**Background**

Contractors who keep road banks, dams and orchards have to cut grass where a person can't safely stand behind a mower. They need a remote-controlled tracked lawn mower that one operator steers from level ground. It travels in a van, passes garden gates and works all day far from a socket.

**Goals**

- Cut a swath of 500 mm.
- Set the cutting height from the handset, from 30 mm or lower to at least 130 mm, with the cut level throughout.
- Work on banks of 45 degrees: across, up and down.
- Travel at 4 km/h.
- Mow for six hours a day. Each fill or charge lasts at least 30 minutes of hard mowing, and a stop to renew it takes no more than 5 minutes.
- Survive hidden stones and stakes without a bent shaft.
- Stop travel and cutting power, and hold on the bank, when the radio signal is lost or a stop button on the machine is pressed.

**Constraints**

- At most 1,050 mm long, 1,000 mm wide and 750 mm high.
- At most 170 kg, for the customers' loading ramps.
- Anything that needs charging must charge from the customers' 24 V, 10 A depot chargers.
- Rain, dust, mud and wet clippings, with outdoor storage under a roof.
- 500 machines a year.
- Parts and labour at most 3,200 euros a machine.
- The maker is a mid-sized builder of groundcare machines. It has welding, machining, sheet-metal, tube and paint shops. Its suppliers offer forgings, plastic mouldings, castings, pressings, extrusions, rubber parts, heat treatment, electronics assembly, engines and drives.

---

Positions are in mm: x forward, y from the middle, z up from the ground, with x = 0 at the middle rollers.

**What a 45 degree bank asks**

1. **Drive torque.** At the 170 kg limit the slope pulls 170 × 9.81 × sin 45° = 1,180 N, or 590 N a track. On a sprocket whose pitch radius is 105 mm that is 62 Nm. The design mass is 150 kg, which needs 55 Nm plus about 6 Nm of rolling drag.
2. **Side load.** Across the slope, 150 kg presses 1,040 N sideways and 1,040 N into the bank, nearly all on the lower track.
3. **Stance.** The tracks are 130 wide and centred 385 from the middle, so the machine is 900 wide. It tips about the outer ends of the tread lugs, 444 out. The estimated tipping angle is 53 degrees sideways, still to be tested.

**Where the energy comes from**

4. **Petrol, with electric tracks.** Half an hour at 3.5 kW takes 1.75 kWh. A 240 W depot charger needs over seven hours to return that, so a battery machine would need a dozen packs a day. A hydraulic drive would need pumps driven from an engine that moves with the cutter. Electric tracks need only flexible leads.
5. **One engine, two jobs.** A 224 cc vertical-shaft engine turns the cutter directly and a 1.5 kW generator by an A-section belt. Pulleys of 112 and 75 give 3,000 × 112 / 75 = 4,480 rpm.
6. **Lead-acid buffer.** Two 12 V 20 Ah blocks suit the 24 V chargers and the cost aim. At full climb the motors take 74 A and the generator gives 54 A. The blocks cover 20 A, for perhaps half an hour.

**Fitting a 500 mm cut between the tracks**

7. **Raised sprockets.** The deck is 524 wide, between side walls 572 apart. Each drive motor reaches 140 inward from the wall's outer face. With the sprocket at idler height (z 110) the motor would fill z 121 to 227, where the deck runs. With the sprocket at z 292 the motor's underside is at z 303, 88 above the deck at its highest.
8. **Gear motors.** Each gives 750 W at 3,250 rpm through 32:1. That is 102 rpm, or 4.0 km/h with 11 teeth and a 60 pitch. Rated torque is 63 Nm against the 61 needed, and the peak is 125 Nm. A spring-applied brake must hold the bank, 62 Nm a track at the mass limit; its torque has yet to be specified.
9. **Outboard bearing.** At peak torque the track pulls 125 / 0.105 = 1,190 N, 95 outside the wall. An overhung sprocket would put 113 Nm on a 4 mm wall. A stub in a 6204 bearing, on a plate bolted to the track beam, carries the outer end.

**A level cut from 20 to 150 mm**

10. **The engine rides on the deck.** With the engine fixed to the frame, the cutter would need a belt that follows 130 mm of height. Over 267 mm, the span of the generator's belt, that is 26 degrees out of line.
11. **Parallelogram lift.** A deck hinged 600 mm from the blade would tilt 12 degrees over this range. Four equal 200 mm arms, joined by tie rods, keep it level.
12. **Two actuators.** A 45 mm stroke on a 60.5 mm lever turns the arms 45 degrees. The loaded deck is estimated at 42 kg and needs 42 × 9.81 × 0.197 = 81 Nm at the top. The actuators give 2 × 1,500 × 0.0598 = 179 Nm there and 140 Nm at the bottom, where 47 is needed. The travel takes 45 / 6 = 7.5 s, and self-locking screws hold it.

**Stones, stakes and thrown debris**

13. **Swing blades.** A rigid bar would pass every blow to the crankshaft. Two 5 mm blades of hardened 42CrMo4 swing on bushes 150 from the axis. Each weighs about 0.32 kg, with its centre of mass near 190, so it pulls outward with 0.32 × 0.19 × 314² = 6 kN. The bush's spigot takes this pull into the carrier, so the screw only clamps.
14. **Chain curtains.** Twenty-five short chains hang at each end of the deck. They let grass in and reach 17 below the blades.

**Keeping the tracks upright**

15. **Side walls.** At the rail's lower edge (z 277) the sideways load bends the wall, and the load into the bank, 97 outside the plate's middle, relieves it: 1,040 × (277 − 97) mm = 187 Nm. Spread over the wall's full length that is about 125 MPa. Local stress is estimated at up to 200 MPa, so walls and beams are 4 mm S355. Fatigue at their welds has still to be worked out.
16. **Paths to the cross tubes.** A 6 mm rib carries the rear share up to a 30 × 80 tube. A folded strip closes the wall's top flange into a 60 × 38 box, which carries the front share to a 30 × 60 tube.
17. **Wheels.** Each track has two idlers 612 apart and a roller between them. Their 22 wide rims run between guide horns 26 apart. The idler axles slide in slots to tension the track.

**Stopping and staying dry**

18. **Control box.** A sheet-steel box at the rear holds batteries, controller and relays, under a sealed lid. The stop button drops a self-holding relay, which opens the contactor, sets the brakes and earths the ignition. Loss of signal drops another relay, which opens the contactor and sets the brakes. The ignition's relay is fed through that one, so it drops too and earths the ignition; otherwise the blade would run on with nobody in control.
19. **Tilt sensor.** The batteries behind the rear idlers make a forward climb the weak direction. Uphill drive ends at 34 degrees with the deck up and 40 with it down.

**Making 500 a year**

- Walls, beams, deck and covers: laser-cut and folded. Dies would have to be paid off over only 500 machines a year.
- Upper frame: sawn 30 mm square tube, welded.
- Idlers and rollers: sand-cast iron, with bearing seats turned. Sprockets: ductile iron, with teeth left as cast. Castings need draft and even walls.
- Pins, stubs, sleeves and pulleys: turned from bar.
- The frame and most other welded steel parts are painted, with bores and seats masked. Most small loose steel parts are zinc-plated.
- Bought: tracks, engine, generator, gear motors, actuators, bearings and electrics.

**Assembly and service**

1. Weld and coat the frame, then set rivet nuts and bushes.
2. Fill the control box and fit the lamps.
3. Bolt the wheel packs and tensioners into the beams.
4. Hang the gear motors loose. Fit sprockets, stubs and support plates, then tighten the motors from inside, so that the three bearings line up.
5. Fit levers, actuators, tie rods and rear cranks.
6. Build the deck on a bench, lift it in and drive four shoulder screws. Plug in its leads, which stand in free arches and follow the lift.
7. Fit lid, panels, bridge and hood, then the tracks with the idlers slid inward.

For service, the belt is tensioned from above once the generator's cover is lifted out. Blades are changed in pairs, and the batteries lift out by their handles.

**Check against the brief**

- Swath 500 mm: met, by a blade tip circle of 500 mm.
- Cutting height: met, 20 to 150 mm against 30 to 130 asked, level.
- 45 degrees across, downhill and climbing backward: torque not shown, with only 2 Nm a track to spare on an estimated drag and an unweighed 150 kg. Both must be measured, and a shortfall needs stronger gear motors; stability, grip and the engine's oil supply to be tested.
- 45 degrees climbing forward: missed. It stops at 34 to 40 degrees, the price of the rear batteries. Will the buyer accept climbing backward on anything steeper? If not, the rear idlers must move back on longer beams and tracks, and drive torque and the sprocket's grip on the track be worked out again.
- 4 km/h: met, just, at the motors' rated speed.
- 30 minutes a fill: to be tested. 1.2 litres at 0.4 kg/kWh gives about 30 minutes at the engine's full 4.5 kW, with no margin; if it falls short, the tank must grow.
- Six hours a day and 5 minute stops: to be tested. Long climbs drain the batteries, which 5 minutes can't refill, so the charge balance over a day has to be worked out.
- Stones and stakes: to be tested. The blade carrier is rigid out to 176 mm from the axis, so the crankshaft's stress from a blow there must be calculated.
- Stop and hold: provided for, but the track brakes' torque has yet to be specified, and the whole to be tested. The blade has no clutch and would coast down, so the engine has a spring-applied flywheel brake. A magnet holds it off, and loses its current whenever the ignition is earthed. The blade's stopping time has to be tested.
- Size: met, about 1,000 × 900 × 650 mm, within 1,050 × 1,000 × 750, at the lowest cut, where the deck stands furthest forward.
- Mass: not shown. The design value is 150 kg against 170; the parts have to be added up, and the sum confirmed by weighing.
- 24 V charging: to be tested. The socket and its breaker are rated at 10 A, with no margin, and the 20 Ah blocks must accept that current. The handset runs on replaceable AA cells.
- Weather: to be tested.
- 500 a year: not shown. The processes need few dedicated tools, but the shops' hours per machine have to be worked out.
- Cost: not costed; parts and labour have to be totalled against 3,200 euros. Folded sheet, sand castings, lead-acid blocks and the shared engine serve it.

Other trade-offs: the deck doesn't float over bumps, and the lift clears its neighbours by only a few millimetres at its ends, so the actuators' end switches must be accurate. Drained blocks could overheat and burst on the generator's full current, so its regulator limits its output to 54 A and the current into the blocks to what their maker allows. It reads that current from a ring sensor round their minus stud, and gives nothing without the sensor's signal. The price is that the blocks recover more slowly after a long climb. Downhill the track motors feed braking current into the blocks past this regulator, and that has still to be checked against the same limit.

The rear idlers stay where they are until the buyer has answered.

design.py (build123d, millimetres) builds the pieces and their assembly, and ends with product, the parts list, where each made piece names the folder of its shop programs. Its other words: bodies: what moves as one, the first standing still; joins: how the copies of a body hold; joints: a tree, each at 0 in the pose drawn; stops: copies that meet at the end of a range; loops: pins that close a linkage; couples: gears, screws, belts and cables; followers: pushed along until they touch; rolls: how it runs on the floor; cables: drawn only; order: each copy with the way it comes from, and how far; show: about six seconds of the product at work; along: threaded on before the wire is fixed; yearly: how many are made in a year; spec: the ratings, loads, sizes and flows of such a product; drives: what moves each axis; tools: tool points with their payload. Part 1 of 4:

FILE: design.py
"""Remote-controlled tracked slope mower, 500 mm cut. x forward, y to the left, z up; the origin lies under the middle rollers."""
import functools
import math

from build123d import *


SIDES = (-1, 1)  # right, left
RIGHT, LEFT = SIDES
PLATE, THICK, SKIN = 4, 6, 1.5  # steel thicknesses
CLEAR = {3: 3.4, 4: 4.5, 5: 5.5, 6: 6.6, 8: 9, 10: 11, 12: 13}  # clearance holes, ISO 273


def sin(degrees):
    return math.sin(math.radians(degrees))


def cos(degrees):
    return math.cos(math.radians(degrees))


def tan(degrees):
    return math.tan(math.radians(degrees))


def polar(radius, degrees, centre=(0, 0)):
    return centre[0] + radius * cos(degrees), centre[1] + radius * sin(degrees)


# Running gear
TRACK_Y, TRACK_W, TRACK_LINKS = 385, 130, 32
CARCASS, CORD, LUG_H, HORN_H = 17, 5, 13, 25  # the cords lie CORD outside the running face, and are 32 x 60 long
HORN_GAP, FIRST_HORN = 26, -22
LUG_TOP = [(4, 11), (8, 14), (8, 19), (3.5, 24), (3.5, 36), (13, 42), (13, 47), (5, 49), (4, 59)]  # half a lug: along, across
LUG_FOOT = [(9, 7), (15, 10), (16, 19), (13, 24), (13, 32), (21, 37), (21, 51), (13, 56), (11, 63)]
IDLER_X, IDLER_R, ROLLER_R = 306, 80, 67
IDLER_Z, ROLLER_Z = LUG_H + CARCASS + IDLER_R, LUG_H + CARCASS + ROLLER_R
RIM_W, RIM_T, WEB_T, HUB_D, HUB_L, LIP_D = 22, 8, 9, 60, 47, 41
DRAFT = 3
BEARING_BORE, BEARING_D, BEARING_W = 20, 47, 14  # 6204-2RS
SEAT_D = BEARING_D - 0.02  # ISO 286 N7 seat for a 6204 outer ring
STUB_D, CUP_SEAT_D = BEARING_BORE + 0.01, BEARING_D + 0.02  # ISO 286 k6 and H7: at the sprocket the 6204's inner ring turns and is tight, and its outer ring slides
COLLAR_D, COLLAR_L, SLEEVE_BORE = 26, 7, 12.5
BEARING_OUT = COLLAR_L / 2 + BEARING_W
GROOVE_D, GROOVE_W = 49.5, 1.85  # for DIN 472 47 x 1.75
SPROCKET_X, SPROCKET_Z, SPROCKET_R, TOOTH_H, TEETH = -193, 292, 100, 11, 11
SPROCKET_W, SPROCKET_RIM, SPOKE_W, SPROCKET_HUB_D, SPROCKET_HUB = 18, 20, 26, 56, (-32, 14)
WEB_LEDGE, WEB_SINK = 5, 3  # the web is sunk round each window, which leaves a rib on each spoke
TRACK_WHEELS = [(-IDLER_X, IDLER_Z, IDLER_R), (IDLER_X, IDLER_Z, IDLER_R), (SPROCKET_X, SPROCKET_Z, SPROCKET_R)]
DRIVE_SHAFT_D, DRIVE_KEY = 22, (6, 6, 36)  # DIN 6885 key
MOTOR_UP, MOTOR_D, MOTOR_L = 64, 106, 140
GEAR_BOLTS = [(-58, 18), (58, 18), (-42, -30), (42, -30)]
GEAR_EAR, GEAR_HOLE = 8, 11  # the gear case floats 1.5 in the wall until the outer bearing has lined it up
STUB_FLANGE_D, STUB_FLANGE, STUB_STEP, STUB_PILOT, STUB_SEAT, STUB_BORE, LOCK_WASHER_T = 34, 3, 2, 5, 7, 14, 2.5
SUPPORT_R, SUPPORT_HALF, SUPPORT_ARCH, SUPPORT_ARCH_Z = 43, 71, 40, 215
CUP_D, CUP_L = 70, 17
FOOT_L, FOOT_W, FOOT_T, FOOT_PITCH, FOOT_BOLT_Y = 186, 22, 5, 82, 406

# Lower frame
FRAME_Y, FRONT_X, REAR_X = 290, 410, -488
RAIL_TOP, RAIL_H, RAIL_W = 337, 60, 38
RAIL_BOTTOM = RAIL_TOP - RAIL_H
WALL_REAR, WALL_THROAT, WALL_TOE, WALL_FOOT = -352, 215, 260, 140
FLANGE_REAR, STRIP_REAR = -120, -89
WALL_HOLES = [(42, 167), (134, 167)]
BEAM_Y, BEAM_TOP, BEAM_BOTTOM, BEAM_X, BEAM_END_R = 420, 151, 77, 320, 33
SLOT_X, SLOT_L = 291, 91
WINDOW_L, WINDOW_W, NOTCH_X, NOTCH_W = 146, 33, 193, 28
CHEEK_GAP = 2 * (BEAM_Y - PLATE - TRACK_Y)
CHEEK_TABS, CHEEK_TAB_L = (-250, -100, 100, 250), 30  # stand in slots of the beam, and are welded flush
GUSSET_X, GUSSET_W, GUSSET_H = (SPROCKET_X, 183), 24, 56
RIB_X, RIB_FOOT = THICK / 2 - BEAM_X, 64  # takes the track's tilting moment up to the box cross tube
LUG_X, ROD_OUT, ROD_L = 208, 16, 140
TAB_T, TAB_REACH, TAB_W = 4, 21, 30

# Upper frame
TUBE, TUBE_WALL, TUBE_R = 30, 2, 3
TUBE_Y, INNER_Y = FRAME_Y - TUBE / 2, FRAME_Y - TUBE
PEAK_X, PEAK_Z, REAR_SLOPE, FRONT_SLOPE = -21, 612, 10.5, 14
REAR_TOP = Plane((PEAK_X, 0, PEAK_Z), x_dir=(cos(REAR_SLOPE), 0, sin(REAR_SLOPE)), z_dir=(-sin(REAR_SLOPE), 0, cos(REAR_SLOPE)))
FRONT_TOP = Plane((PEAK_X, 0, PEAK_Z), x_dir=(cos(FRONT_SLOPE), 0, -sin(FRONT_SLOPE)), z_dir=(sin(FRONT_SLOPE), 0, cos(FRONT_SLOPE)))
SILL_Z, BOX_TUBE_H = 312, 80
STRIP_X = (STRIP_REAR + FRONT_X - TUBE) / 2
REAR_POST_X, FRONT_POST_X, BOX_TUBE_X = REAR_X + TUBE / 2, FRONT_X - TUBE / 2, WALL_REAR + TUBE / 2
NUT_HOLE, NUT_HEAD = 9, 11  # countersunk M6 rivet nut
PEAK_SLEEVE_D, PEAK_SLEEVE_HOLE = 10, 10.2  # keeps the peak screw from crushing the tube


def roof(x, below=0):
    """Height at x of a line that runs so far below the top of the rails."""
    slope = REAR_SLOPE if x < PEAK_X else FRONT_SLOPE
    return PEAK_Z - abs(x - PEAK_X) * tan(slope) - below / cos(slope)


def on_rail(along):
    """Point (x, z) on the middle line of a top rail, so far ahead of the peak."""
    spot = (REAR_TOP if along < 0 else FRONT_TOP).from_local_coords((along, 0, -TUBE / 2))
    return spot.X, spot.Z


PANEL_REAR_SCREWS, PANEL_FRONT_SCREW = (-463, -377, -247, -115), 117  # along the rails
POST_SCREWS, SILL_SCREW_X, WALL_SCREW_X = (414, SILL_Z), -366, -102
PEAK_SCREW = (PEAK_X - 0.5, PEAK_Z - 15.4)
PANEL_SCREWS = [*map(on_rail, (*PANEL_REAR_SCREWS, PANEL_FRONT_SCREW)), *[(REAR_POST_X, z) for z in POST_SCREWS], (SILL_SCREW_X, SILL_Z)]
PANEL_TIP_X, PANEL_FOOT_X, ARCH_R, ARCH_HALF = 126, -68, 66, 75
SOCKET_X, SOCKET_Z, SOCKET_W, SOCKET_H, SOCKET_PITCH = -280, 466, 30, 20, 41
CLAWS = [
    [(-420, 480), (-384, 463), (-368, 450), (-373, 448), (-354, 435), (-347, 429), (-348, 426), (-331, 410), (-352, 422), (-364, 431), (-367, 428), (-385, 446), (-388, 446)],
    [(-426, 438), (-406, 425), (-398, 424), (-385, 417), (-389, 415), (-373, 406), (-366, 401), (-368, 399), (-352, 383), (-371, 393), (-375, 398), (-383, 400), (-401, 413), (-402, 410), (-406, 419)],
    [(-433, 402), (-419, 396), (-409, 389), (-409, 386), (-397, 381), (-400, 379), (-390, 369), (-404, 375), (-406, 378), (-409, 378), (-417, 387), (-420, 387)],
]
HOOD_FROM, HOOD_TO, HOOD_H, HOOD_HALF, HOOD_BITE = 149, 456, 50, 175, 122
HOOD_FLANGE, HOOD_BOLTS = (169, 422), (197, 395)
BRIDGE_REAR, BRIDGE_FRONT, BRIDGE_LIP, BRIDGE_BOLTS = -79, 138, 22, (-48, 75)
BRIDGE_NOTCH = [(56, 138), (BRIDGE_FRONT, 182)]
FLANGE_H = 26
BEACON_AT, BEACON_D, BEACON_SCREW_Y = -41, 74, 24
FACE_X, LAMP_Y, LAMP_Z, LAMP_D, LAMP_HOLE = FRONT_X - TUBE_R, 178, 413, 86, 70
GRILLE_SLOTS, GRILLE_PITCH, GRILLE_W, GRILLE_FOOT, GRILLE_TOP, GRILLE_FALL = 21, 11, 5, 370, 500, 4

# Electrical box and its lid
BOX_FRONT, BOX_FLOOR, BOX_END_Y = -321, SILL_Z + TUBE / 2, 254
FLOOR_Z, BOX_BACK = BOX_FLOOR + SKIN, REAR_X - SKIN
LID_Y, LID_FRONT, LID_PIVOT, LID_NOSE, LID_OPEN = 259, -305, -287, 30, 121.5  # along the rear rails
LID_LIP, LIP_H, LID_PROUD, LID_HEM = -298, 14, 4.5, 496  # the lid laps over the front wall, and down the outside of the back
SEAL_T, SEAL_GAP, SEAL_W, SEAL_LEG, SEAL_ALONG = 4, 2.8, 6, 7, (-472, -310)  # all round the rim and squeezed by 30 %, it keeps the latches tight
STOP_AT, ROCKER_AT, DISPLAY_AT, SELECTOR_AT, KEY_AT = (-446, -57), (-398, -10), (-396, -118), (-403, -182), (-451, -186)
SWITCH_HOLE, ROCKER_HOLE, DISPLAY_HOLE = 22.3, (34, 13), (28, 50)
RIVET_HOLE = 3.2
LATCH_Y, LATCH_Z, LATCH_HOLES, CATCH_UP, CATCH_HOLES = 140, 480, (-10, -28), 19.5, (8, 5.5)
LATCH_X, LATCH_PAD, LATCH_PAD_Z = BOX_BACK - LID_PROUD, (16, 42, 4), LATCH_Z - 15  # embossed, flush with the lid's flange
LOUVRE, LOUVRE_Y, LOUVRE_Z = (60, 12, 5), (-85, -200), (395, 417, 439, 461)
FAN_X, FAN_Z, FAN_SIDE, FAN_DEEP, FAN_PITCH, FAN_BORE, GUARD_WIRE = -398, 425, 120, 25, 105, 116, 1.6
FILTER_T, VENT_SIDE, DRAIN_D, DRAINS = 6, 96, 5, [(x, s * 243) for x in (-452, -358) for s in SIDES]
BATTERY, BATTERY_Y = (77, 181, 170), 133  # 12 V 20 Ah blocks
BOX_WALL = BOX_FRONT - SKIN
STRAP_X, STRAP_W, STRAP_FOOT, PAD_T, PAD_Z = (REAR_X + BOX_WALL) / 2, 60, 23, 6, 400
BATTERY_X, PAD_SQUEEZE = [STRAP_X + s * BATTERY[0] / 2 for s in SIDES], 1.7  # under the strap; the side pads only just touch, so a battery lifts out by hand
STRAP_BOLTS = [(STRAP_X, BATTERY_Y + s * (BATTERY[1] / 2 + 16)) for s in SIDES]
CONTROLLER_AT, CONTROLLER_HOLES = (-425, -142), [(x, y) for x in (-25, 25) for y in (-40, 40)]
CONTACTOR_AT, SOLENOID_AT, SWITCH_FEET = (-440, -58), (-390, -58), [(0, -24), (0, 24)]
BLOCK_AT, BLOCK_FEET = (-420, -4), [(-24, 0), (24, 0)]
BOARD_Y, BOARD_Z, BOARD, BOARD_HOLES, STANDOFF_L = -140, 440, (150, 90, 1.6), [(x, y) for x in (-70, 70) for y in (-40, 40)], 10
BOARD_PLUGS = {"supply": (-56, 34), "lid": (-32, 34), "left loom": (-2, 34), "radio": (24, 34), "right loom": (50, 34), "drive": (-36, -34), "engine": (-2, -34)}
BREAKER_Y, BREAKER_Z, BREAKER_W, DIN_HOLES = -24, 440, 18, (-31, 31)
MAIN_Y, CONTROL_Y = BREAKER_Y + BREAKER_W / 2, BREAKER_Y - BREAKER_W
RECEIVER_Y, RECEIVER_Z, AERIAL_Y, AERIAL_HOLE = -140, 515, -172, 4
LOOM_Y, LOOM_Z, GLAND_HOLE = 238, 522, 20.3
MOTOR_OUTLET, OUTLET_Z = 36, 350  # the motors' sockets face the controller's outlets
OUTLETS = {"right motor": CONTROLLER_AT[1] - MOTOR_OUTLET, "left motor": CONTROLLER_AT[1] + MOTOR_OUTLET, "generator": -64, "engine": CONTROLLER_AT[1]}  # y
CLIPS_AT, BRANCHES = (-190, 370), [(RIGHT, 222), (LEFT, 222), (RIGHT, -60), (LEFT, -150)]  # along the top rails
MOTOR_CLIPS, BUNDLE_CLIP, LOOM_CLIP, LID_CLIP = [(y, 278) for y in (-20, 100)], (10, 534), (10, 513), (-365, 15)  # on the cross tube, the front wall and the lid

# Lift
FRONT_PIVOT, REAR_PIVOT = (296, 313), (-5, 313)
PIVOTS = (FRONT_PIVOT, REAR_PIVOT)
CRANK_PIN, CRANK_TOP = (8, 60), (20, 110)
ARM_L, ARM_DROP, ARM_ROOT = 200, 10, 25  # at the highest cut the rear arms stay clear of the drive motors
ARM_END = polar(ARM_L, 180 + ARM_DROP)
BUSH_FLANGE, WELD_PLAY = 1, 0.8  # the cranks and levers of both sides are one weldment
CRANK_Y, LEVER_Y = 234, FRAME_Y + BUSH_FLANGE + WELD_PLAY  # inner faces
BOSS_D, BOSS_BORE, BOSS_HOLE, BOSS_Y = 28, 18, 24.5, CRANK_Y + THICK + BUSH_FLANGE + WELD_PLAY
PIVOT_D, TIE_D, PIN_PLAY, CUT_PLAY = 16, 8, 0.05, 0.3
PIN_GROOVES = {16: (15.2, 1.1), 8: (7.6, 0.9)}  # for DIN 471 circlips
PIN_HEADS, PIN_HEAD_H, PIN_TIP = {16: 23, 8: 14}, 4, 3
PIN_FLATS, FLAT_L = {PIVOT_D: 7}, 12  # keys a pivot pin to its crank, so that no circlip rubs
LINK_D, LINK_L, LINK_THREAD, LINK_SEAT, LINK_PLAY = 10, 10, 13, 12, 1  # shoulder screw ISO 7379 10 x 10, and the seat of its bush
ARM_BOSS_D, ARM_BOSS_L, ARM_SPIGOT_D = 20, 8, 16
CROSS_TUBE_D, CROSS_TUBE_WALL = 20, 2.5
ACTUATOR_Y, ACTUATOR_PIN, STROKE = 268, (75, 367), 45
PUSH_PIN = (FRONT_PIVOT[0] + CRANK_PIN[0], FRONT_PIVOT[1] + CRANK_PIN[1])
ACTUATOR_L = math.dist(ACTUATOR_PIN, PUSH_PIN)
ACTUATOR_TILT = math.degrees(math.atan2(PUSH_PIN[1] - ACTUATOR_PIN[1], PUSH_PIN[0] - ACTUATOR_PIN[0]))
EYE_GAP, PUSH_ROD_D = 20, 20
BLOCK, BLOCK_BACK, BLOCK_NOSE, BLOCK_SCREW, BLOCK_SEAT = 25, -28, 11, -20, -13
CLEVIS, CLEVIS_L = 16, 48  # DIN 71752 G 8 x 32
TIE_Y, TIE_ROD_L = CRANK_Y + THICK / 2, 235
SPACER_D, SPACER_WALL, SPACER_L = 14, 2.5, 10.2
HANGER_Y = CRANK_Y - LINK_PLAY - BUSH_FLANGE - THICK  # with equal play at flange and head, the arms of both sides share a side load
ARM_SPIGOT_L = CRANK_Y + THICK - (HANGER_Y - LINK_PLAY + LINK_L)

# Deck, drawn at the highest cut
CUT_HEIGHT, CUT_WIDTH = 150, 500
DECK_TOP, DECK_T, DECK_Y, DECK_FRONT, DECK_REAR, SKIRT_H, DECK_LIP, LIP_ANGLE = 215, 3, 262, 392, -366, 75, 28, 55
DECK_UNDER = DECK_TOP - DECK_T
CHAIN_X, CHAIN_Z, CHAIN_ROD_D, CHAINS, CHAIN_PITCH = (DECK_FRONT - 13, DECK_REAR + 13), 198, 6, 25, 20
CHAIN_WIRE, CHAIN_LINK, CHAIN_W, CHAIN_ROD_L = 4, 32, 16, 545
CHAIN_Y = [(k - (CHAINS - 1) / 2) * CHAIN_PITCH for k in range(CHAINS)]
COMB_BACK, COMB_H, ROD_LUG_Y = 5, 22, (-150, -50, 50, 150)
ENGINE_X, GENERATOR_X = 55, -212
ENGINE_BOLTS = [polar(203 / 2, a) for a in (0, 120, 240)]
GENERATOR_BOLTS, BELT_SLACKEN, BELT_TAKE_UP = [(x, y) for x in (-45, 45) for y in (-62, 62)], 20, 25  # the generator's travel in its slots
BOLT_SQUARE = 8  # neck of a DIN 603 M8 bolt
CRANKSHAFT_D, CRANK_KEY, GENERATOR_SHAFT_D, GENERATOR_KEY = 25, (8, 7, 40), 17, (5, 5, 16)  # DIN 6885 keys
BELT_Z, PULLEY_W, ENGINE_PULLEY, GENERATOR_PULLEY = 194, 20, 112, 75  # pitch diameters, section A
BELT_W, BELT_H, BELT_ABOVE, BELT_FLANK, VEE_DEPTH = 13, 8, 3.3, 17, 12  # ISO 4183 groove A, 34 degrees for pulleys up to 118
GENERATOR_HUB, GENERATOR_RECESS = (30, 8), (28, 10)
BLADE_T, BLADE_W, BLADE_PIVOT, BLADE_PLAY = 5, 64, 150, 0.3  # two swing blades, which fold back from a stone or stake
BLADE_WING, WING_BACK, WING_ANGLE = 33, 15, 25  # the wing stands back from the tip, so that it clears the skirt at every swing
EDGE_L, EDGE_ANGLE, EDGE_LAND = 70, 30, 0.5
BLADE_ANGLE, BLADE_SWING = 20, (-180, 105)  # a blade swings until its wing meets the carrier
CARRIER_R, CARRIER_END_R, CARRIER_T, HOLDER_D, CENTRE_WASHER_T = 40, 26, 6, 48, 6
BLADE_EYE, CARRIER_EYE, SWING_FLANGE_D, SWING_FLANGE = 20, 16, 34, 5  # of the blade's bush
CARRIER_Z = CUT_HEIGHT + BLADE_T + BLADE_PLAY
HOLDER_L = BELT_Z - PULLEY_W / 2 - CARRIER_Z
BELT_COVER_X, BELT_COVER_Y, BELT_COVER_H, BELT_TAB_X, BELT_TAB_Y = (-298, 128), 77, 33, (-245, 90), 91
COVER_X, COVER_Y, COVER_H, COVER_BOLT_X, COVER_BOLT_Y = (-289, -160), 132, 212, (-272, -180), 142
COVER_TIP = FRAME_Y - MOTOR_L - 1.5  # it lifts out between the motors
COVER_GLANDS = {"generator": (-232, 10), "engine": (-250, -76)}
THROTTLE_AT, THROTTLE_HOLES, THROTTLE_LEAN = (-197, 100), (-26, 26), 22
HANDSET_Y, HANDSET_TILT, GRIPS, GRIP_R = -128, 6, (-68, 12), 7  # it lies across the peak on the two grips of its back


# Outlines that several pieces share


def rounded(corners):
    """A face through corners (x, y) or (x, y, radius)."""
    with BuildSketch() as face:
        points = [c[:2] for c in corners]
        area = sum(a[0] * b[1] - b[0] * a[1] for a, b in zip(points, points[1:] + points[:1]))
        Polygon(*(points if area > 0 else points[::-1]), align=None)
        for x, y, radius in (c for c in corners if len(c) > 2):
            fillet(face.vertices().sort_by_distance((x, y, 0))[0], radius)
    return face.sketch


def folded(points, t, radius=None):
    """Section of folded sheet: one face runs through the points, and the metal lies to their left."""
    radius = radius or t
    ways = [(Vector(b) - Vector(a)).normalized() for a, b in zip(points, points[1:])]
    near, far = [], []
    for point, before, after in zip(points, ways[:1] + ways, ways + ways[-1:]):
        left = Vector(0, 0, 1).cross(before + after) / (1 + before.dot(after))
        turn = before.cross(after).Z
        radii = [(), ()] if abs(turn) < 1e-9 else [(radius + t,), (radius,)][:: 1 if turn > 0 else -1]
        near.append((*point, *radii[0]))
        far.append((point[0] + t * left.X, point[1] + t * left.Y, *radii[1]))
    return rounded(near + far[::-1])


def tangents(circles):
    """For circles (x, y, r) listed anticlockwise: the direction of the outward normal of each span of a belt round them."""
    pairs = zip(circles, circles[1:] + circles[:1])
    return [math.degrees(math.atan2(b[1] - a[1], b[0] - a[0]) - math.acos((a[2] - b[2]) / math.dist(a[:2], b[:2]))) for a, b in pairs]


def belt_path(circles, grow=0):
    """The spans and arcs of a belt that lies so far outside the circles."""
    normals = tangents(circles)
    with BuildLine() as path:
        for k, a in enumerate(circles):
            b, here, then = circles[(k + 1) % len(circles)], normals[k], normals[(k + 1) % len(circles)]
            Line(polar(a[2] + grow, here, a), polar(b[2] + grow, here, b))
            ThreePointArc(*[polar(b[2] + grow, here + part * ((then - here) % 360), b) for part in (0, 0.5, 1)])
    return path.edges()


def wrapped(circles, grow=0):
    """The face inside such a belt."""
    with BuildSketch() as face:
        make_face(belt_path(circles, grow))
    return face.sketch


@functools.cache
def track_stations(offset):
    """Place (x, z) on the running face, and its outward direction, once in each pitch of the track."""
    normals, legs = tangents(TRACK_WHEELS), []
    for k, a in enumerate(TRACK_WHEELS):
        b, wrap = TRACK_WHEELS[(k + 1) % 3], (normals[(k + 1) % 3] - normals[k]) % 360
        legs.append((math.dist(polar(a[2], normals[k], a), polar(b[2], normals[k], b)), a, normals[k], 0))
        legs.append((math.radians(wrap) * (b[2] + CORD), b, normals[k], wrap))
    loop, stations = sum(leg[0] for leg in legs), []
    for link in range(TRACK_LINKS):
        run = (FIRST_HORN + (link + offset) * loop / TRACK_LINKS) % loop
        for length, wheel, normal, wrap in legs:
            if run <= length:
                normal += wrap * run / length
                stations.append((*polar(0 if wrap else run, normal + 90, polar(wheel[2], normal, wheel)), normal))
                break
            run -= length
    return stations


def drilled(size):
    return CLEAR[size] / 2


def keyway_top(shaft, key):
    """Floor of a hub's keyway, from the axis (DIN 6885)."""
    return shaft / 2 + {5: 2.3, 6: 2.8, 8: 3.3}[key[0]]


def turned(profile):
    """A solid of revolution about z from corners (r, z) or (r, z, radius)."""
    with BuildPart() as piece:
        with BuildSketch(Plane.XZ):
            add(rounded(profile))
        revolve(axis=Axis.Z)
    return piece.part


def ring_profile(bore, outside, length, edge=0.5, start=0):
    """Section of a ring with all four edges broken."""
    a, b, end = bore / 2, outside / 2, start + length
    return [(a + edge, start), (b - edge, start), (b, start + edge), (b, end - edge), (b - edge, end), (a + edge, end), (a, end - edge), (a, start + edge)]


def mirrored(piece, plane=Plane.XY):
    with BuildPart() as other:
        add(piece)
        mirror(about=plane, mode=Mode.REPLACE)
    return other.part


# Lower frame. Upright plates are drawn in the side view, with z through their thickness.


@functools.cache
def make_right_side_wall():
    nose, fold = FRONT_X - TUBE, RAIL_TOP - 2 * PLATE
    with BuildPart() as wall:
        with BuildSketch():
            add(rounded([
                (-BEAM_X, WALL_FOOT), (WALL_TOE, WALL_FOOT), (WALL_TOE, 168, 8), (WALL_THROAT, 168, 30), (WALL_THROAT, RAIL_BOTTOM, 30), (FRONT_X, RAIL_BOTTOM, 5),
                (FRONT_X, RAIL_TOP), (nose, RAIL_TOP), (nose, fold - PLATE), (nose - PLATE, fold - PLATE), (nose - PLATE, fold),
                (WALL_REAR, fold), (WALL_REAR, BOX_FLOOR - BOX_TUBE_H - PLATE), (-BEAM_X, 200)]))
            with Locations((SPROCKET_X, SPROCKET_Z + MOTOR_UP)):
                Circle(MOTOR_D / 2 + 2, mode=Mode.SUBTRACT)
            with Locations(*[(SPROCKET_X + x, SPROCKET_Z + z) for x, z in GEAR_BOLTS]):
                Circle(GEAR_HOLE / 2, mode=Mode.SUBTRACT)
            with Locations(*WALL_HOLES):
                Circle(5, mode=Mode.SUBTRACT)
        extrude(amount=PLATE)
        with Locations((WALL_SCREW_X, SILL_Z, PLATE)):
            CounterSinkHole(NUT_HOLE / 2, NUT_HEAD / 2, depth=PLATE, counter_sink_angle=90)
        with BuildSketch(Plane.YZ.offset(FLANGE_REAR)):  # the top of the rail
            add(folded([(RAIL_TOP, PLATE - RAIL_W), (RAIL_TOP, PLATE), (fold - 1, PLATE)], PLATE))
        extrude(amount=nose - PLATE - FLANGE_REAR)
        with BuildSketch():
            with Locations(*PIVOTS):
                Circle(BOSS_HOLE / 2)
        extrude(amount=PLATE, mode=Mode.SUBTRACT)
    return wall.part


def make_left_side_wall():
    return mirrored(make_right_side_wall())


def make_rail_strip():
    """Closes the rail to a box, which resists twisting, and carries the inner ends of the pivot bosses. z points to the wall."""
    with BuildPart() as strip:
        with BuildSketch(Plane.YZ):
            add(folded([(RAIL_BOTTOM, RAIL_W - PLATE), (RAIL_BOTTOM, 0), (RAIL_TOP - PLATE, 0)], DECK_T))
        extrude(amount=STRIP_X - STRIP_REAR, both=True)
        with BuildSketch():
            with Locations(*[(x - STRIP_X, z) for x, z in PIVOTS]):
                Circle(BOSS_D / 2 + 0.2)
        extrude(amount=DECK_T, mode=Mode.SUBTRACT)
    return strip.part


def boss_profile():
    """Its spigot enters the side wall from inside."""
    length, spigot, bore = FRAME_Y - BOSS_Y, BOSS_BORE / 2 + 3, BOSS_BORE / 2
    return [(bore + 0.5, 0), (BOSS_D / 2 - 0.5, 0), (BOSS_D / 2, 0.5), (BOSS_D / 2, length - PLATE), (spigot, length - PLATE), (spigot, length - 0.5),
            (spigot - 0.5, length), (bore + 0.5, length), (bore, length - 0.5), (bore, 0.5)]


def make_pivot_boss():
    return turned(boss_profile())


def beam_side(top):
    """Side view of a beam or its cheek, with the axle slots."""
    with BuildSketch() as side:
        with Locations((0, BEAM_BOTTOM + BEAM_END_R)):
            SlotCenterToCenter(2 * BEAM_X, 2 * BEAM_END_R)
        with Locations((0, BEAM_BOTTOM)):
            Rectangle(2 * BEAM_X, top - BEAM_BOTTOM, align=(Align.CENTER, Align.MIN))
        with Locations((-SLOT_X, IDLER_Z), (SLOT_X, IDLER_Z)):
            SlotOverall(SLOT_L, CLEAR[12], mode=Mode.SUBTRACT)
        with Locations((0, ROLLER_Z)):
            Circle(drilled(12), mode=Mode.SUBTRACT)
    return side.sketch


FOOT_BOLTS_X = [SPROCKET_X + k * FOOT_PITCH for k in (-1, 0, 1)]


@functools.cache
def make_right_beam():
    """z = 0 is the inner face of the upright flange."""
    fold, wall, middle = BEAM_TOP - 2 * PLATE, FRAME_Y - BEAM_Y + PLATE, -CHEEK_GAP / 2
    with BuildPart() as beam:
        extrude(beam_side(fold), amount=PLATE)
        with BuildSketch(Plane.YZ):
            add(folded([(BEAM_TOP, wall), (BEAM_TOP, PLATE), (fold - 1, PLATE)], PLATE))
        extrude(amount=BEAM_X, both=True)
        with BuildSketch(Plane.XZ.offset(-BEAM_TOP)):
            with Locations((0, middle)):
                SlotOverall(WINDOW_L, WINDOW_W)
            with Locations((-NOTCH_X - 100, middle), (NOTCH_X + 100, middle)):
                SlotOverall(200, NOTCH_W)
            Polygon((WALL_TOE, wall), (BEAM_X, wall), (BEAM_X, wall + BEAM_X - WALL_TOE - 10), align=None)
            with Locations(*[(x, FOOT_BOLT_Y - BEAM_Y + PLATE) for x in FOOT_BOLTS_X]):
                Circle(drilled(8))
            with Locations(*[(x, -CHEEK_GAP - PLATE / 2) for x in CHEEK_TABS]):
                Rectangle(CHEEK_TAB_L + CUT_PLAY, PLATE + CUT_PLAY)
        extrude(amount=PLATE + 1, mode=Mode.SUBTRACT)
    return beam.part


def make_left_beam():
    return mirrored(make_right_beam())


def make_beam_cheek():
    """It is welded with a gauge sleeve bolted in each of the three forks."""
    with BuildPart() as cheek:
        with BuildSketch():
            add(beam_side(BEAM_TOP - PLATE))
            with Locations(*[(x, BEAM_TOP) for x in CHEEK_TABS]):
                Rectangle(CHEEK_TAB_L, PLATE, align=(Align.CENTER, Align.MAX))
        extrude(amount=PLATE)
    return cheek.part


def make_gusset():
    with BuildPart() as gusset:
        extrude(rounded([(0, 0), (GUSSET_W, 0), (GUSSET_W, 6), (8, GUSSET_H), (0, GUSSET_H)]), amount=PLATE / 2, both=True)
    return gusset.part


def make_rear_rib():
    """Its foot reaches over the cheek, inside the track's loop; its top ends under the side panel."""
    top = SILL_Z - TUBE / 2 - PLATE - BEAM_TOP
    with BuildPart() as rib:
        extrude(rounded([(0, 0), (RIB_FOOT, 0), (RIB_FOOT, 6), (GUSSET_W, GUSSET_H, 30), (GUSSET_W, top - 27, 10), (10, top), (0, top)]), amount=THICK / 2, both=True)
    return rib.part


def make_tension_lug():
    with BuildPart() as lug:
        with BuildSketch():
            add(rounded([(0, -23), (28, -12, 5), (28, 12, 5), (0, 23)]))
            with Locations((ROD_OUT, 0)):
                Circle(drilled(10), mode=Mode.SUBTRACT)
        extrude(amount=THICK / 2, both=True)
    return lug.part


def make_actuator_lug():
    with BuildPart() as lug:
        with BuildSketch():
            foot = RAIL_TOP - ACTUATOR_PIN[1]
            add(rounded([(-12, foot), (11, foot), (11, 11, 4), (-12, 11, 4)]))
            Circle((6 + CUT_PLAY) / 2, mode=Mode.SUBTRACT)
        extrude(amount=PLATE)
    return lug.part


# Tubes run along x from their start. Each row: length on the middle line, bevel of the start and of the end, holes (along, face).
PEAK_MITRE, CORNER_MITRE = (REAR_SLOPE + FRONT_SLOPE) / 2, (90 - FRONT_SLOPE) / 2
PEAK_SETBACK = TUBE / 2 * tan(PEAK_MITRE)
REAR_RAIL_FROM = (REAR_X - PEAK_X) / cos(REAR_SLOPE) - TUBE / 2 * tan(REAR_SLOPE)
FRONT_RAIL_TO = (FRONT_X - PEAK_X) / cos(FRONT_SLOPE) - TUBE / 2 * tan(CORNER_MITRE)
OUTER, INNER = -1, 1  # faces of a right-hand tube, along y
TUBES = {
    "rear rail": (-PEAK_SETBACK - REAR_RAIL_FROM, REAR_SLOPE, PEAK_MITRE,
                  [*[(s - REAR_RAIL_FROM, OUTER) for s in PANEL_REAR_SCREWS], *[(s - REAR_RAIL_FROM, INNER) for s in (LID_PIVOT, BRIDGE_BOLTS[0])]]),
    "front rail": (FRONT_RAIL_TO - PEAK_SETBACK, -PEAK_MITRE, CORNER_MITRE,
                   [(PANEL_FRONT_SCREW - PEAK_SETBACK, OUTER), *[(s - PEAK_SETBACK, INNER) for s in (BRIDGE_BOLTS[1], *HOOD_BOLTS)]]),
    "rear post": (roof(REAR_POST_X, TUBE) - SILL_Z + TUBE / 2, 0, -REAR_SLOPE, [(z - SILL_Z + TUBE / 2, OUTER) for z in POST_SCREWS]),
    "front post": (on_rail(FRONT_RAIL_TO)[1] - RAIL_TOP, 0, -CORNER_MITRE, []),
    "sill": (WALL_REAR - REAR_X - TUBE, 0, 0, [(SILL_SCREW_X - REAR_X - TUBE, OUTER)]),
    "rear cross tube": (2 * INNER_Y, 0, 0, []),
    "box cross tube": (2 * (FRAME_Y - PLATE), 0, 0, []),
    "front cross tube": (2 * (FRAME_Y - PLATE), 0, 0, []),
}
TUBE_HEIGHTS = {"front cross tube": RAIL_H, "box cross tube": BOX_TUBE_H}
PEAK_HOLES = {"rear rail": TUBES["rear rail"][0], "front rail": 0}  # drilled through the welded mitre


def tube(name, side=RIGHT):
    length, start, end, holes = TUBES[name]
    high = TUBE_HEIGHTS.get(name, TUBE)
    with BuildPart() as piece:
        with BuildSketch(Plane.YZ.offset(-high)):
            RectangleRounded(TUBE, high, TUBE_R)
            RectangleRounded(TUBE - 2 * TUBE_WALL, high - 2 * TUBE_WALL, TUBE_R - TUBE_WALL, mode=Mode.SUBTRACT)
        extrude(amount=length + 2 * high)
        split(bisect_by=Plane((0, 0, 0), z_dir=(cos(start), 0, -sin(start))))
        split(bisect_by=Plane((length, 0, 0), z_dir=(-cos(end), 0, sin(end))))
        for along, face in holes:
            with Locations(Plane((along, -side * face * TUBE / 2, 0), z_dir=(0, -side * face, 0))):
                CounterSinkHole(NUT_HOLE / 2, NUT_HEAD / 2, depth=2 * TUBE_WALL, counter_sink_angle=90)
        if name in PEAK_HOLES:
            with Locations(Plane((PEAK_HOLES[name], 0, 0), z_dir=(0, -side, 0))):
                Cylinder(drilled(6), TUBE, mode=Mode.SUBTRACT)
                Cylinder(PEAK_SLEEVE_HOLE / 2, TUBE / 2, align=ON_TOP, mode=Mode.SUBTRACT)
    return piece.part


def make_right_rear_rail():
    return tube("rear rail", RIGHT)


def make_left_rear_rail():
    return tube("rear rail", LEFT)


def make_right_front_rail():
    return tube("front rail", RIGHT)


def make_left_front_rail():
    return tube("front rail", LEFT)


def make_right_rear_post():
    return tube("rear post", RIGHT)


def make_left_rear_post():
    return tube("rear post", LEFT)


def make_front_post():
    return tube("front post")


def make_sill():
    return tube("sill")


def make_rear_cross_tube():
    return tube("rear cross tube")


def make_box_cross_tube():
    return tube("box cross tube")


def make_front_cross_tube():
    return tube("front cross tube")


def make_front_face():
    """Drawn as seen from the front."""
    shoulder, top = roof(FACE_X, 4), roof(FACE_X, 4 - HOOD_H)
    with BuildPart() as face:
        with BuildSketch():
            Polygon((-INNER_Y, RAIL_TOP), (INNER_Y, RAIL_TOP), (INNER_Y, shoulder), (HOOD_HALF, top), (-HOOD_HALF, top), (-INNER_Y, shoulder), align=None)
            with Locations((-LAMP_Y, LAMP_Z), (LAMP_Y, LAMP_Z)):
                Circle(LAMP_HOLE / 2 + 0.25, mode=Mode.SUBTRACT)
            for k in range(-(GRILLE_SLOTS // 2), GRILLE_SLOTS // 2 + 1):
                length = GRILLE_TOP - abs(k) * GRILLE_FALL - GRILLE_FOOT
                with Locations((k * GRILLE_PITCH, GRILLE_FOOT + length / 2)):
                    SlotOverall(length, GRILLE_W, rotation=90, mode=Mode.SUBTRACT)
        extrude(amount=SKIN)
    return face.part


# Electrical box

FLOOR_UNITS = (CONTROLLER_AT, CONTROLLER_HOLES), (CONTACTOR_AT, SWITCH_FEET), (SOLENOID_AT, SWITCH_FEET), (BLOCK_AT, BLOCK_FEET)
FLOOR_HOLES = [(at[0] + x, at[1] + y) for at, holes in FLOOR_UNITS for x, y in holes]
FRONT_RIM, BACK_RIM = [roof(x + SKIN / 2, SKIN + SEAL_GAP) for x in (BOX_WALL, BOX_BACK)]
STANDOFFS = [(BOARD_Y + y, BOARD_Z + z) for y, z in BOARD_HOLES]
FAN_HOLES = [(FAN_X + x * FAN_PITCH / 2, FAN_Z + z * FAN_PITCH / 2) for x in SIDES for z in SIDES]


def make_box_tray():
    """Floor and front wall of the box. The wall's wings are welded under the rails, and stop the open lid."""
    top, wing, wing_foot = FRONT_RIM, roof(BOX_WALL, TUBE), RAIL_TOP + 3
    with BuildPart() as tray:
        with BuildSketch(Plane.XZ):
            add(folded([(REAR_X, BOX_FLOOR), (BOX_FRONT, BOX_FLOOR), (BOX_FRONT, top)], SKIN))
        extrude(amount=INNER_Y, both=True)
        with BuildSketch(Plane.YZ.offset(BOX_FRONT)):
            with Locations((0, wing)):
                Rectangle(2 * (FRAME_Y - PLATE), wing - wing_foot, align=(Align.CENTER, Align.MAX))
        extrude(amount=-SKIN)
        with BuildSketch(Plane.YZ.offset(BOX_FRONT)):
            with Locations(*[(s * INNER_Y, top) for s in SIDES]):
                Rectangle(2 * (INNER_Y - BOX_END_Y), 2 * (top - wing))  # room for the lid's flanges
            with Locations(*[(s * LOOM_Y, LOOM_Z) for s in SIDES]):
                Circle(GLAND_HOLE / 2)
            with Locations(*[(y, OUTLET_Z) for y in OUTLETS.values()]):
                Circle(SWITCH_HOLE / 2)
            with Locations((AERIAL_Y, RECEIVER_Z)):  # the aerial's pad seals it
                Circle(AERIAL_HOLE / 2)
            with Locations(*STANDOFFS):
                Circle(drilled(3))
            with Locations(*[(BREAKER_Y + y, BREAKER_Z) for y in DIN_HOLES]):
                Circle(drilled(4))
        extrude(amount=-SKIN, mode=Mode.SUBTRACT)
        with BuildSketch(Plane.XY.offset(BOX_FLOOR)):
            with Locations(*FLOOR_HOLES):
                Circle(drilled(4))
            with Locations(*STRAP_BOLTS):
                Circle(drilled(6))
            with Locations(*DRAINS):
                Circle(DRAIN_D / 2)
        extrude(amount=SKIN, mode=Mode.SUBTRACT)
    return tray.part


def box_end(opening):
    with BuildPart() as end:
        with BuildSketch():
            add(rounded([(REAR_X, FLOOR_Z), (BOX_WALL - 3, FLOOR_Z), (BOX_WALL, FLOOR_Z + 3), *[(x, roof(x, SKIN + SEAL_GAP)) for x in (BOX_WALL, REAR_X)]]))
            add(opening, mode=Mode.SUBTRACT)
        extrude(amount=SKIN)
    return end.part


def make_fan_end():
    with BuildSketch() as opening:
        with Locations((FAN_X, FAN_Z)):
            Circle(FAN_BORE / 2)
        with Locations(*FAN_HOLES):
            Circle(drilled(4))
    return box_end(opening.sketch)


def make_battery_end():
    with BuildSketch() as opening:  # airs the batteries
        with Locations((FAN_X, FAN_Z)):
            RectangleRounded(VENT_SIDE, VENT_SIDE, 12)
        with Locations(*FAN_HOLES):
            Circle(drilled(4))
    return box_end(opening.sketch)


def back_outline():
    """The box's rear wall, seen from behind. Its ears close the ends of the rails."""
    ear = roof(REAR_X, 1)
    return [(-FRAME_Y, BOX_FLOOR), (FRAME_Y, BOX_FLOOR), (FRAME_Y, ear), (INNER_Y, ear), (INNER_Y, BACK_RIM), (-INNER_Y, BACK_RIM), (-INNER_Y, ear), (-FRAME_Y, ear)]


LATCH_RIVETS = [(s * LATCH_Y, LATCH_Z + z) for s in SIDES for z in LATCH_HOLES]
CATCH_RIVETS = [(s * LATCH_Y + k * CATCH_HOLES[1], LATCH_Z + CATCH_UP + CATCH_HOLES[0]) for s in SIDES for k in SIDES]
LOUVRES = [(-y, z) for y in LOUVRE_Y for z in LOUVRE_Z]
LATCH_PADS = [(s * LATCH_Y, LATCH_PAD_Z) for s in SIDES]


def louvre_hood(base):
    """The room under a louvre's hood, above the level base. It opens downward."""
    length, width, height = LOUVRE
    with BuildPart() as hood:
        with BuildSketch(Plane.XZ.offset(width / 2)):
            Polygon((-length / 2, base), (length / 2, base), (length / 2 - height, base + height), (height - length / 2, base + height), align=None)
        extrude(amount=-width)
        split(bisect_by=Plane((0, width / 2, base), z_dir=(0, -height, -width)))
    return hood.part


def latch_pad(base):
    """The room under an embossed pad, above the level base."""
    width, length, radius = LATCH_PAD
    with BuildPart() as pad:
        with BuildSketch(Plane.XY.offset(base)):
            RectangleRounded(width + 2 * LID_PROUD, length + 2 * LID_PROUD, radius + LID_PROUD)
        extrude(amount=LID_PROUD, taper=45)
    return pad.part


def make_box_back():
    with BuildPart() as back:
        with BuildSketch():
            add(rounded(back_outline()))
        extrude(amount=SKIN)
        for form, spots in (louvre_hood, LOUVRES), (latch_pad, LATCH_PADS):
            with Locations(*spots):
                add(form(SKIN))
                add(form(0), mode=Mode.SUBTRACT)
        with Locations(*[(*at, SKIN + LID_PROUD) for at in LATCH_RIVETS]):
            Hole(RIVET_HOLE / 2, SKIN)
    return back.part


def make_lid():
    """Drawn in the plane of the rear rails' tops. Its side flanges run on as ears, whose noses stop on the box when it is open."""
    heel = (LATCH_X - PEAK_X) / cos(REAR_SLOPE)
    drop, flange = roof(LATCH_X) - LID_HEM, heel + 8
    with BuildPart() as lid:
        with BuildSketch(Plane.XZ):
            add(folded([(LID_LIP, -LIP_H), (LID_LIP, 0), (heel, 0), polar(drop, -90 - REAR_SLOPE, (heel, 0))], SKIN))
        extrude(amount=LID_Y - 2 * SKIN, both=True)
        with BuildSketch(Plane.YZ.offset(flange)):
            add(folded([(LID_Y, -FLANGE_H), (LID_Y, 0), (-LID_Y, 0), (-LID_Y, -FLANGE_H)], SKIN))
        extrude(amount=LID_FRONT - flange)
        for side in SIDES:
            with BuildSketch(Plane.XZ.offset(-side * LID_Y)):
                add(rounded([(LID_FRONT, -FLANGE_H), (LID_PIVOT + LID_NOSE, -FLANGE_H, 2), (LID_PIVOT + LID_NOSE, -5, 6), (LID_FRONT, -5)]))
                with Locations((LID_PIVOT, -TUBE / 2)):
                    Circle(4.15, mode=Mode.SUBTRACT)
            extrude(amount=side * SKIN)
        with BuildSketch():
            with Locations(STOP_AT, SELECTOR_AT, KEY_AT):
                Circle(SWITCH_HOLE / 2)
            with Locations(ROCKER_AT):
                Rectangle(*ROCKER_HOLE)
            with Locations(DISPLAY_AT):
                Rectangle(*DISPLAY_HOLE)
        extrude(amount=-SKIN, mode=Mode.SUBTRACT)
        with BuildSketch(Plane(REAR_TOP.location.inverse() * Plane.YZ.offset(LATCH_X).location)):
            with Locations(*CATCH_RIVETS):
                Circle(RIVET_HOLE / 2)
        extrude(amount=SKIN, mode=Mode.SUBTRACT)
    return lid.part


STRAP_H, STRAP_HALF = BATTERY[2] + PAD_T - PAD_SQUEEZE + SKIN, BATTERY[1] / 2 + 0.2 + SKIN


def make_battery_strap():
    half, tip = STRAP_HALF, STRAP_HALF + STRAP_FOOT
    with BuildPart() as strap:
        with BuildSketch(Plane.YZ):
            add(folded([(tip, SKIN), (half, SKIN), (half, STRAP_H), (-half, STRAP_H), (-half, SKIN), (-tip, SKIN)], SKIN))
        extrude(amount=STRAP_W / 2, both=True)
        with Locations(*[(0, y - BATTERY_Y, SKIN) for _, y in STRAP_BOLTS]):
            Hole(drilled(6), SKIN)
    return strap.part


def make_battery_pad():
    with BuildPart() as pad:
        Box(STRAP_W, BATTERY[1] - 10, PAD_T, align=(Align.CENTER, Align.CENTER, Align.MIN))
    return pad.part


def make_relay_board():
    with BuildPart() as board:
        with BuildSketch():
            Rectangle(*BOARD[:2])
            with Locations(*BOARD_HOLES):
                Circle(1.6, mode=Mode.SUBTRACT)
        extrude(amount=BOARD[2])
    return board.part


# Covers


def socket_outline(play=0):
    w, h = SOCKET_W / 2 - play, SOCKET_H / 2 - play
    return rounded([(-w, h), (-w, 5 - h), (6 - w, -h), (w - 6, -h), (w, 5 - h), (w, h)])


def make_side_panel():
    rear, foot, motor = REAR_X + 1, SILL_Z - TUBE / 2, SPROCKET_Z + MOTOR_UP
    with BuildPart() as panel:
        with BuildSketch():
            add(rounded([(rear, foot, 2), (PANEL_FOOT_X, foot, 2), (PANEL_TIP_X, roof(PANEL_TIP_X, 2), 1), (PEAK_X, PEAK_Z - 2), (rear, roof(rear, 2), 2)]))
            add(wrapped([(SPROCKET_X, motor, ARCH_R), (SPROCKET_X, foot - 10, ARCH_HALF)]), mode=Mode.SUBTRACT)
            for claw in CLAWS:
                add(rounded(claw), mode=Mode.SUBTRACT)
            with Locations((SOCKET_X, SOCKET_Z)):
                add(socket_outline(), mode=Mode.SUBTRACT)
                with GridLocations(SOCKET_PITCH, 0, 2, 1):
                    Circle(drilled(4), mode=Mode.SUBTRACT)
            with Locations(*PANEL_SCREWS, PEAK_SCREW, (WALL_SCREW_X, SILL_Z)):
                Circle(drilled(6), mode=Mode.SUBTRACT)
        extrude(amount=SKIN)
    return panel.part


def make_hood():
    """Drawn in the plane of the front rails' tops."""
    slope = math.degrees(math.atan2(HOOD_H, INNER_Y - HOOD_HALF))
    hem = polar(2 * SKIN * tan(45 - slope / 2) + 0.5, 180 - slope, (INNER_Y, 0))  # where the fold of the flange begins
    waste = [polar(5, 90 - slope, hem), polar(5, 270 - slope, hem), (INNER_Y - 5, -TUBE), (INNER_Y + 5, -TUBE)]
    bite = (HOOD_HALF - 5) ** 2 / (2 * HOOD_BITE) + HOOD_BITE / 2
    with BuildPart() as hood:
        with BuildSketch(Plane.YZ.offset(HOOD_FROM)):
            add(folded([(INNER_Y, -FLANGE_H), (INNER_Y, 0), (HOOD_HALF, HOOD_H), (-HOOD_HALF, HOOD_H), (-INNER_Y, 0), (-INNER_Y, -FLANGE_H)], SKIN))
        extrude(amount=HOOD_TO - HOOD_FROM)
        for start, end in (HOOD_FROM, HOOD_FLANGE[0]), (HOOD_FLANGE[1], HOOD_TO):
            with BuildSketch(Plane.YZ.offset(start)):
                for side in SIDES:
                    add(rounded([(side * y, z) for y, z in waste]))
            extrude(amount=end - start, mode=Mode.SUBTRACT)
        with BuildSketch(Plane.XY.offset(HOOD_H)):  # the engine's air intake
            with Locations((HOOD_FROM + HOOD_BITE - bite, 0)):
                Circle(bite)
        extrude(amount=-SKIN, mode=Mode.SUBTRACT)
        with BuildSketch(Plane.XZ):
            with Locations(*[(s, -TUBE / 2) for s in HOOD_BOLTS]):
                Circle(drilled(6))
        extrude(amount=INNER_Y, both=True, mode=Mode.SUBTRACT)
    return hood.part

def make_bridge():
    """Its origin is the peak."""
    rear, front = (Plane((0, 0, 0), x_dir=top.x_dir, z_dir=top.z_dir) for top in (REAR_TOP, FRONT_TOP))
    edge = polar(BRIDGE_REAR, REAR_SLOPE)
    with BuildPart() as bridge:
        with BuildSketch(Plane.XZ):
            add(folded([polar(BRIDGE_FRONT, -FRONT_SLOPE), (0, 0), edge, polar(BRIDGE_LIP, REAR_SLOPE - 90, edge)], SKIN))
        extrude(amount=INNER_Y - 2 * SKIN, both=True)
        for top, start, end, bolt in ((rear, BRIDGE_REAR + 6, -16, BRIDGE_BOLTS[0]), (front, 16, BRIDGE_FRONT, BRIDGE_BOLTS[1])):
            with BuildSketch(Plane(top.location * Plane.YZ.offset(start).location)):
                add(folded([(INNER_Y, -FLANGE_H), (INNER_Y, 0), (-INNER_Y, 0), (-INNER_Y, -FLANGE_H)], SKIN))
            extrude(amount=end - start)
            with BuildSketch(Plane(top.location * Plane.XZ.location)):
                with Locations((bolt, -TUBE / 2)):
                    Circle(drilled(6))
            extrude(amount=INNER_Y, both=True, mode=Mode.SUBTRACT)
        with BuildSketch(front):
            add(rounded([*BRIDGE_NOTCH, *[(x, -y) for x, y in BRIDGE_NOTCH[::-1]]]))
        extrude(amount=-SKIN, mode=Mode.SUBTRACT)
        with BuildSketch(rear):
            with Locations((BEACON_AT, 0)):
                Circle(6)
                with GridLocations(0, 2 * BEACON_SCREW_Y, 1, 2):
                    Circle(drilled(4))
        extrude(amount=-SKIN, mode=Mode.SUBTRACT)
    return bridge.part


# Running gear


def wheel_dish(radius):
    """The hollow in one face of a cast wheel: corners (r, z), from the hub's end to the rim's face."""
    hub, rim, web = HUB_D / 2, radius - RIM_T, WEB_T / 2
    return [(hub - (HUB_L / 2 - web) * tan(DRAFT), HUB_L / 2), (hub, web, 4), (rim, web, 4), (rim + (RIM_W / 2 - web) * tan(DRAFT), RIM_W / 2)]


def wheel_bore():
    """From the circlip's end to the lip."""
    seat, end = SEAT_D / 2, HUB_L / 2
    return [(seat + 1, end), (seat, end - 1), (seat, -BEARING_OUT), (LIP_D / 2, -BEARING_OUT), (LIP_D / 2, -end)]


def wheel(radius):
    half = [*wheel_dish(radius), (radius - 1, RIM_W / 2), (radius, RIM_W / 2 - 1)]
    with BuildPart() as piece:
        add(turned([*half, *[(c[0], -c[1], *c[2:]) for c in half[::-1]], *wheel_bore()[::-1]]))
        with Locations((0, 0, BEARING_OUT + GROOVE_W / 2)):
            Cylinder(GROOVE_D / 2, GROOVE_W, mode=Mode.SUBTRACT)
    return piece.part


def make_idler():
    return wheel(IDLER_R)


def make_roller():
    return wheel(ROLLER_R)


SLEEVE_L, JOURNAL_D = CHEEK_GAP - 2, BEARING_BORE - 0.02


def sleeve_profile():
    """From the collar to one end."""
    return [(COLLAR_D / 2, COLLAR_L / 2), (JOURNAL_D / 2, COLLAR_L / 2), (JOURNAL_D / 2, SLEEVE_L / 2 - 1), (JOURNAL_D / 2 - 1, SLEEVE_L / 2), (SLEEVE_BORE / 2, SLEEVE_L / 2)]


def make_axle_sleeve():
    return turned([*sleeve_profile(), *[(r, -z) for r, z in sleeve_profile()[::-1]]])


RING_BORE, RING_D, RING_LEAD = JOURNAL_D - 0.03, 28, 1.5  # pressed on the sleeve, so that the wheel is one pack
RING_L = CHEEK_GAP / 2 - BEARING_OUT - 0.3  # the pack enters with 0.6 to spare, which the axle bolt takes up


def distance_profile():
    """The rims are chamfered to lead into the fork."""
    a, b = RING_BORE / 2, RING_D / 2
    return [(a + 0.5, 0), (b - RING_LEAD, 0), (b, RING_LEAD), (b, RING_L - RING_LEAD), (b - RING_LEAD, RING_L), (a + 0.5, RING_L), (a, RING_L - 0.5), (a, 0.5)]


def make_distance_ring():
    return turned(distance_profile())


def make_tension_tab():
    """Its origin is on the axle; its leg stands at -x."""
    with BuildPart() as tab:
        with BuildSketch(Plane.XZ):
            add(folded([(-TAB_REACH, ROD_OUT + 12), (-TAB_REACH, 0), (TAB_W / 2, 0)], TAB_T))
        extrude(amount=TAB_W / 2, both=True)
        Cylinder(drilled(12), 2 * TAB_T, mode=Mode.SUBTRACT)
    return tab.part


def sprocket_window(grow):
    """The face between two spokes, so much larger than the window."""
    rim = SPROCKET_R - SPROCKET_RIM + grow
    with BuildSketch() as window:
        Circle(rim)
        Circle(SPROCKET_HUB_D / 2 + 14 - grow, mode=Mode.SUBTRACT)
        with Locations((SPOKE_W / 2 - grow, SPOKE_W / 2 - grow)):
            Rectangle(rim, rim, align=Align.MIN, mode=Mode.INTERSECT)
        fillet(window.vertices(), 8 + grow)
    return window.face()


def sprocket_casting(stock=0):
    """The sprocket as cast, with so much stock on the ends of its hub."""
    half, tip = SPROCKET_W / 2, SPROCKET_R + TOOTH_H
    with BuildSketch() as outline:
        Circle(SPROCKET_R)
        with PolarLocations(0, TEETH):
            Polygon((SPROCKET_R - 4, -13.5), (tip, -5.5), (tip, 5.5), (SPROCKET_R - 4, 13.5), align=None)
    with BuildPart() as casting:
        extrude(outline.sketch, amount=half, taper=DRAFT)
        with PolarLocations(0, 4):
            add(Solid.extrude_taper(sprocket_window(0), (0, 0, half), -DRAFT), mode=Mode.SUBTRACT)
        with Locations((0, 0, half - WEB_SINK)):
            with PolarLocations(0, 4):
                add(Solid.extrude_taper(sprocket_window(WEB_LEDGE), (0, 0, WEB_SINK), -45), mode=Mode.SUBTRACT)
        mirror(about=Plane.XY)
        low, high, hub = SPROCKET_HUB[0] - stock, SPROCKET_HUB[1] + stock, SPROCKET_HUB_D / 2
        add(turned([(0, low), (hub + low * tan(DRAFT), low), (hub, -half, 3), (hub + 5, -half), (hub + 5, half), (hub, half, 3), (hub - high * tan(DRAFT), high), (0, high)]))
    return casting.part


def make_sprocket():
    with BuildPart() as sprocket:
        add(sprocket_casting())
        (low, high), bore = SPROCKET_HUB, DRIVE_SHAFT_D / 2
        add(turned([(0, low), (bore + 0.5, low), (bore, low + 0.5), (bore, high - 0.5), (bore + 0.5, high), (0, high)]), mode=Mode.SUBTRACT)
        Box(keyway_top(DRIVE_SHAFT_D, DRIVE_KEY), DRIVE_KEY[0], 4 * SPROCKET_W, align=(Align.MIN, Align.CENTER, Align.CENTER), mode=Mode.SUBTRACT)
    return sprocket.part


STUB_L = STUB_FLANGE + STUB_STEP + BEARING_W - 1


def stub_profile():
    """Outside, from the pilot in the sprocket to the journal's end."""
    pilot, step = DRIVE_SHAFT_D / 2 - 0.03, STUB_FLANGE + STUB_STEP
    return [(pilot - 0.5, -STUB_PILOT), (pilot, 0.5 - STUB_PILOT), (pilot, 0), (STUB_FLANGE_D / 2, 0), (STUB_FLANGE_D / 2, STUB_FLANGE), (COLLAR_D / 2, STUB_FLANGE), (COLLAR_D / 2, step),
            (STUB_D / 2, step), (STUB_D / 2, STUB_L - 1), (STUB_D / 2 - 1, STUB_L)]


def make_sprocket_stub():
    return turned([*stub_profile(), (STUB_BORE / 2, STUB_L), (STUB_BORE / 2, STUB_SEAT), (drilled(8), STUB_SEAT), (drilled(8), -STUB_PILOT)])


def make_support_plate():
    """Its origin is on the sprocket's axis."""
    foot, arch = BEAM_TOP - SPROCKET_Z, SUPPORT_ARCH_Z - SPROCKET_Z
    lean = math.degrees(math.atan2(foot, SUPPORT_HALF) + math.acos(SUPPORT_R / math.hypot(foot, SUPPORT_HALF)))
    with BuildPart() as plate:
        with BuildSketch():
            Circle(SUPPORT_R)
            Polygon((-SUPPORT_HALF, foot), (SUPPORT_HALF, foot), polar(SUPPORT_R, lean), polar(SUPPORT_R, 180 - lean), align=None)
            add(rounded([(-SUPPORT_ARCH, foot), (SUPPORT_ARCH, foot), (SUPPORT_ARCH - 10, arch, 28), (10 - SUPPORT_ARCH, arch, 28)]), mode=Mode.SUBTRACT)
        extrude(amount=THICK)
    return plate.part


def make_support_foot():
    with BuildPart() as foot:
        with BuildSketch():
            with Locations((0, BEAM_Y - FOOT_W / 2 - FOOT_BOLT_Y)):
                RectangleRounded(FOOT_L, FOOT_W, 2)
            with GridLocations(FOOT_PITCH, 0, 3, 1):
                Circle(drilled(8), mode=Mode.SUBTRACT)
        extrude(amount=FOOT_T)
    return foot.part


CUP_FLOOR = BEAM_Y - TRACK_Y - SPROCKET_HUB[1] - STUB_FLANGE - STUB_STEP - BEARING_W


def cup_profile():
    """z = 0 lies against the support plate."""
    seat, outside = CUP_SEAT_D / 2, CUP_D / 2
    return [(LIP_D / 2, 0), (outside, 0), (outside, CUP_L - 1), (outside - 1, CUP_L), (seat + 1, CUP_L), (seat, CUP_L - 1), (seat, CUP_FLOOR), (LIP_D / 2, CUP_FLOOR)]


def make_bearing_cup():
    return turned(cup_profile())


# Lift


def crank(upright, holes):
    """A bell crank about the origin: the upright for the tie rod, and the arm for the deck."""
    with BuildPart() as piece:
        with BuildSketch() as outline:
            add(wrapped([(0, 0, ARM_ROOT), upright]))
            add(wrapped([(0, 0, ARM_ROOT), (*ARM_END, 14)]))
            fillet(outline.vertices().sort_by_distance((-20, 22, 0))[0], 12)
            for at, size in [((0, 0), PIVOT_D), (ARM_END, ARM_SPIGOT_D), (CRANK_PIN, TIE_D), *holes]:
                with Locations(at):
                    Circle((size + CUT_PLAY) / 2, mode=Mode.SUBTRACT)
            with Locations((0, PIN_FLATS[PIVOT_D] + CUT_PLAY / 2)):
                Rectangle(PIVOT_D, 2, align=(Align.CENTER, Align.MIN))
        extrude(amount=THICK)
    return piece.part


def make_front_crank():
    return crank((*CRANK_TOP, 16), [(CRANK_TOP, CROSS_TUBE_D)])


def make_rear_crank():
    return crank((*CRANK_PIN, 12), [])


def arm_boss_profile():
    """Outside, from the spigot in the arm; z = 0 lies on the arm's outer face."""
    spigot, body = ARM_SPIGOT_D / 2, ARM_BOSS_D / 2
    return [(spigot - 0.5, -ARM_SPIGOT_L), (spigot, 0.5 - ARM_SPIGOT_L), (spigot, 0), (body, 0), (body, ARM_BOSS_L)]


def make_arm_boss():
    """Tapped M8 for the screw on which the deck hangs."""
    return turned([(4, -ARM_SPIGOT_L), *arm_boss_profile(), (4, ARM_BOSS_L)])


def make_lift_lever():
    with BuildPart() as lever:
        with BuildSketch():
            add(wrapped([(-22, -9, 5), (-8, -19, 5), (11, -14, 5), (*CRANK_TOP, 16)]))
            for at, size in ((0, 0), PIVOT_D), (CRANK_PIN, TIE_D), (CRANK_TOP, CROSS_TUBE_D):
                with Locations(at):
                    Circle((size + CUT_PLAY) / 2, mode=Mode.SUBTRACT)
        extrude(amount=THICK)
    return lever.part


def round_tube(d, wall, length):
    with BuildPart() as piece:
        with BuildSketch():
            Circle(d / 2)
            Circle(d / 2 - wall, mode=Mode.SUBTRACT)
        extrude(amount=length)
    return piece.part


CROSS_TUBE_L = 600
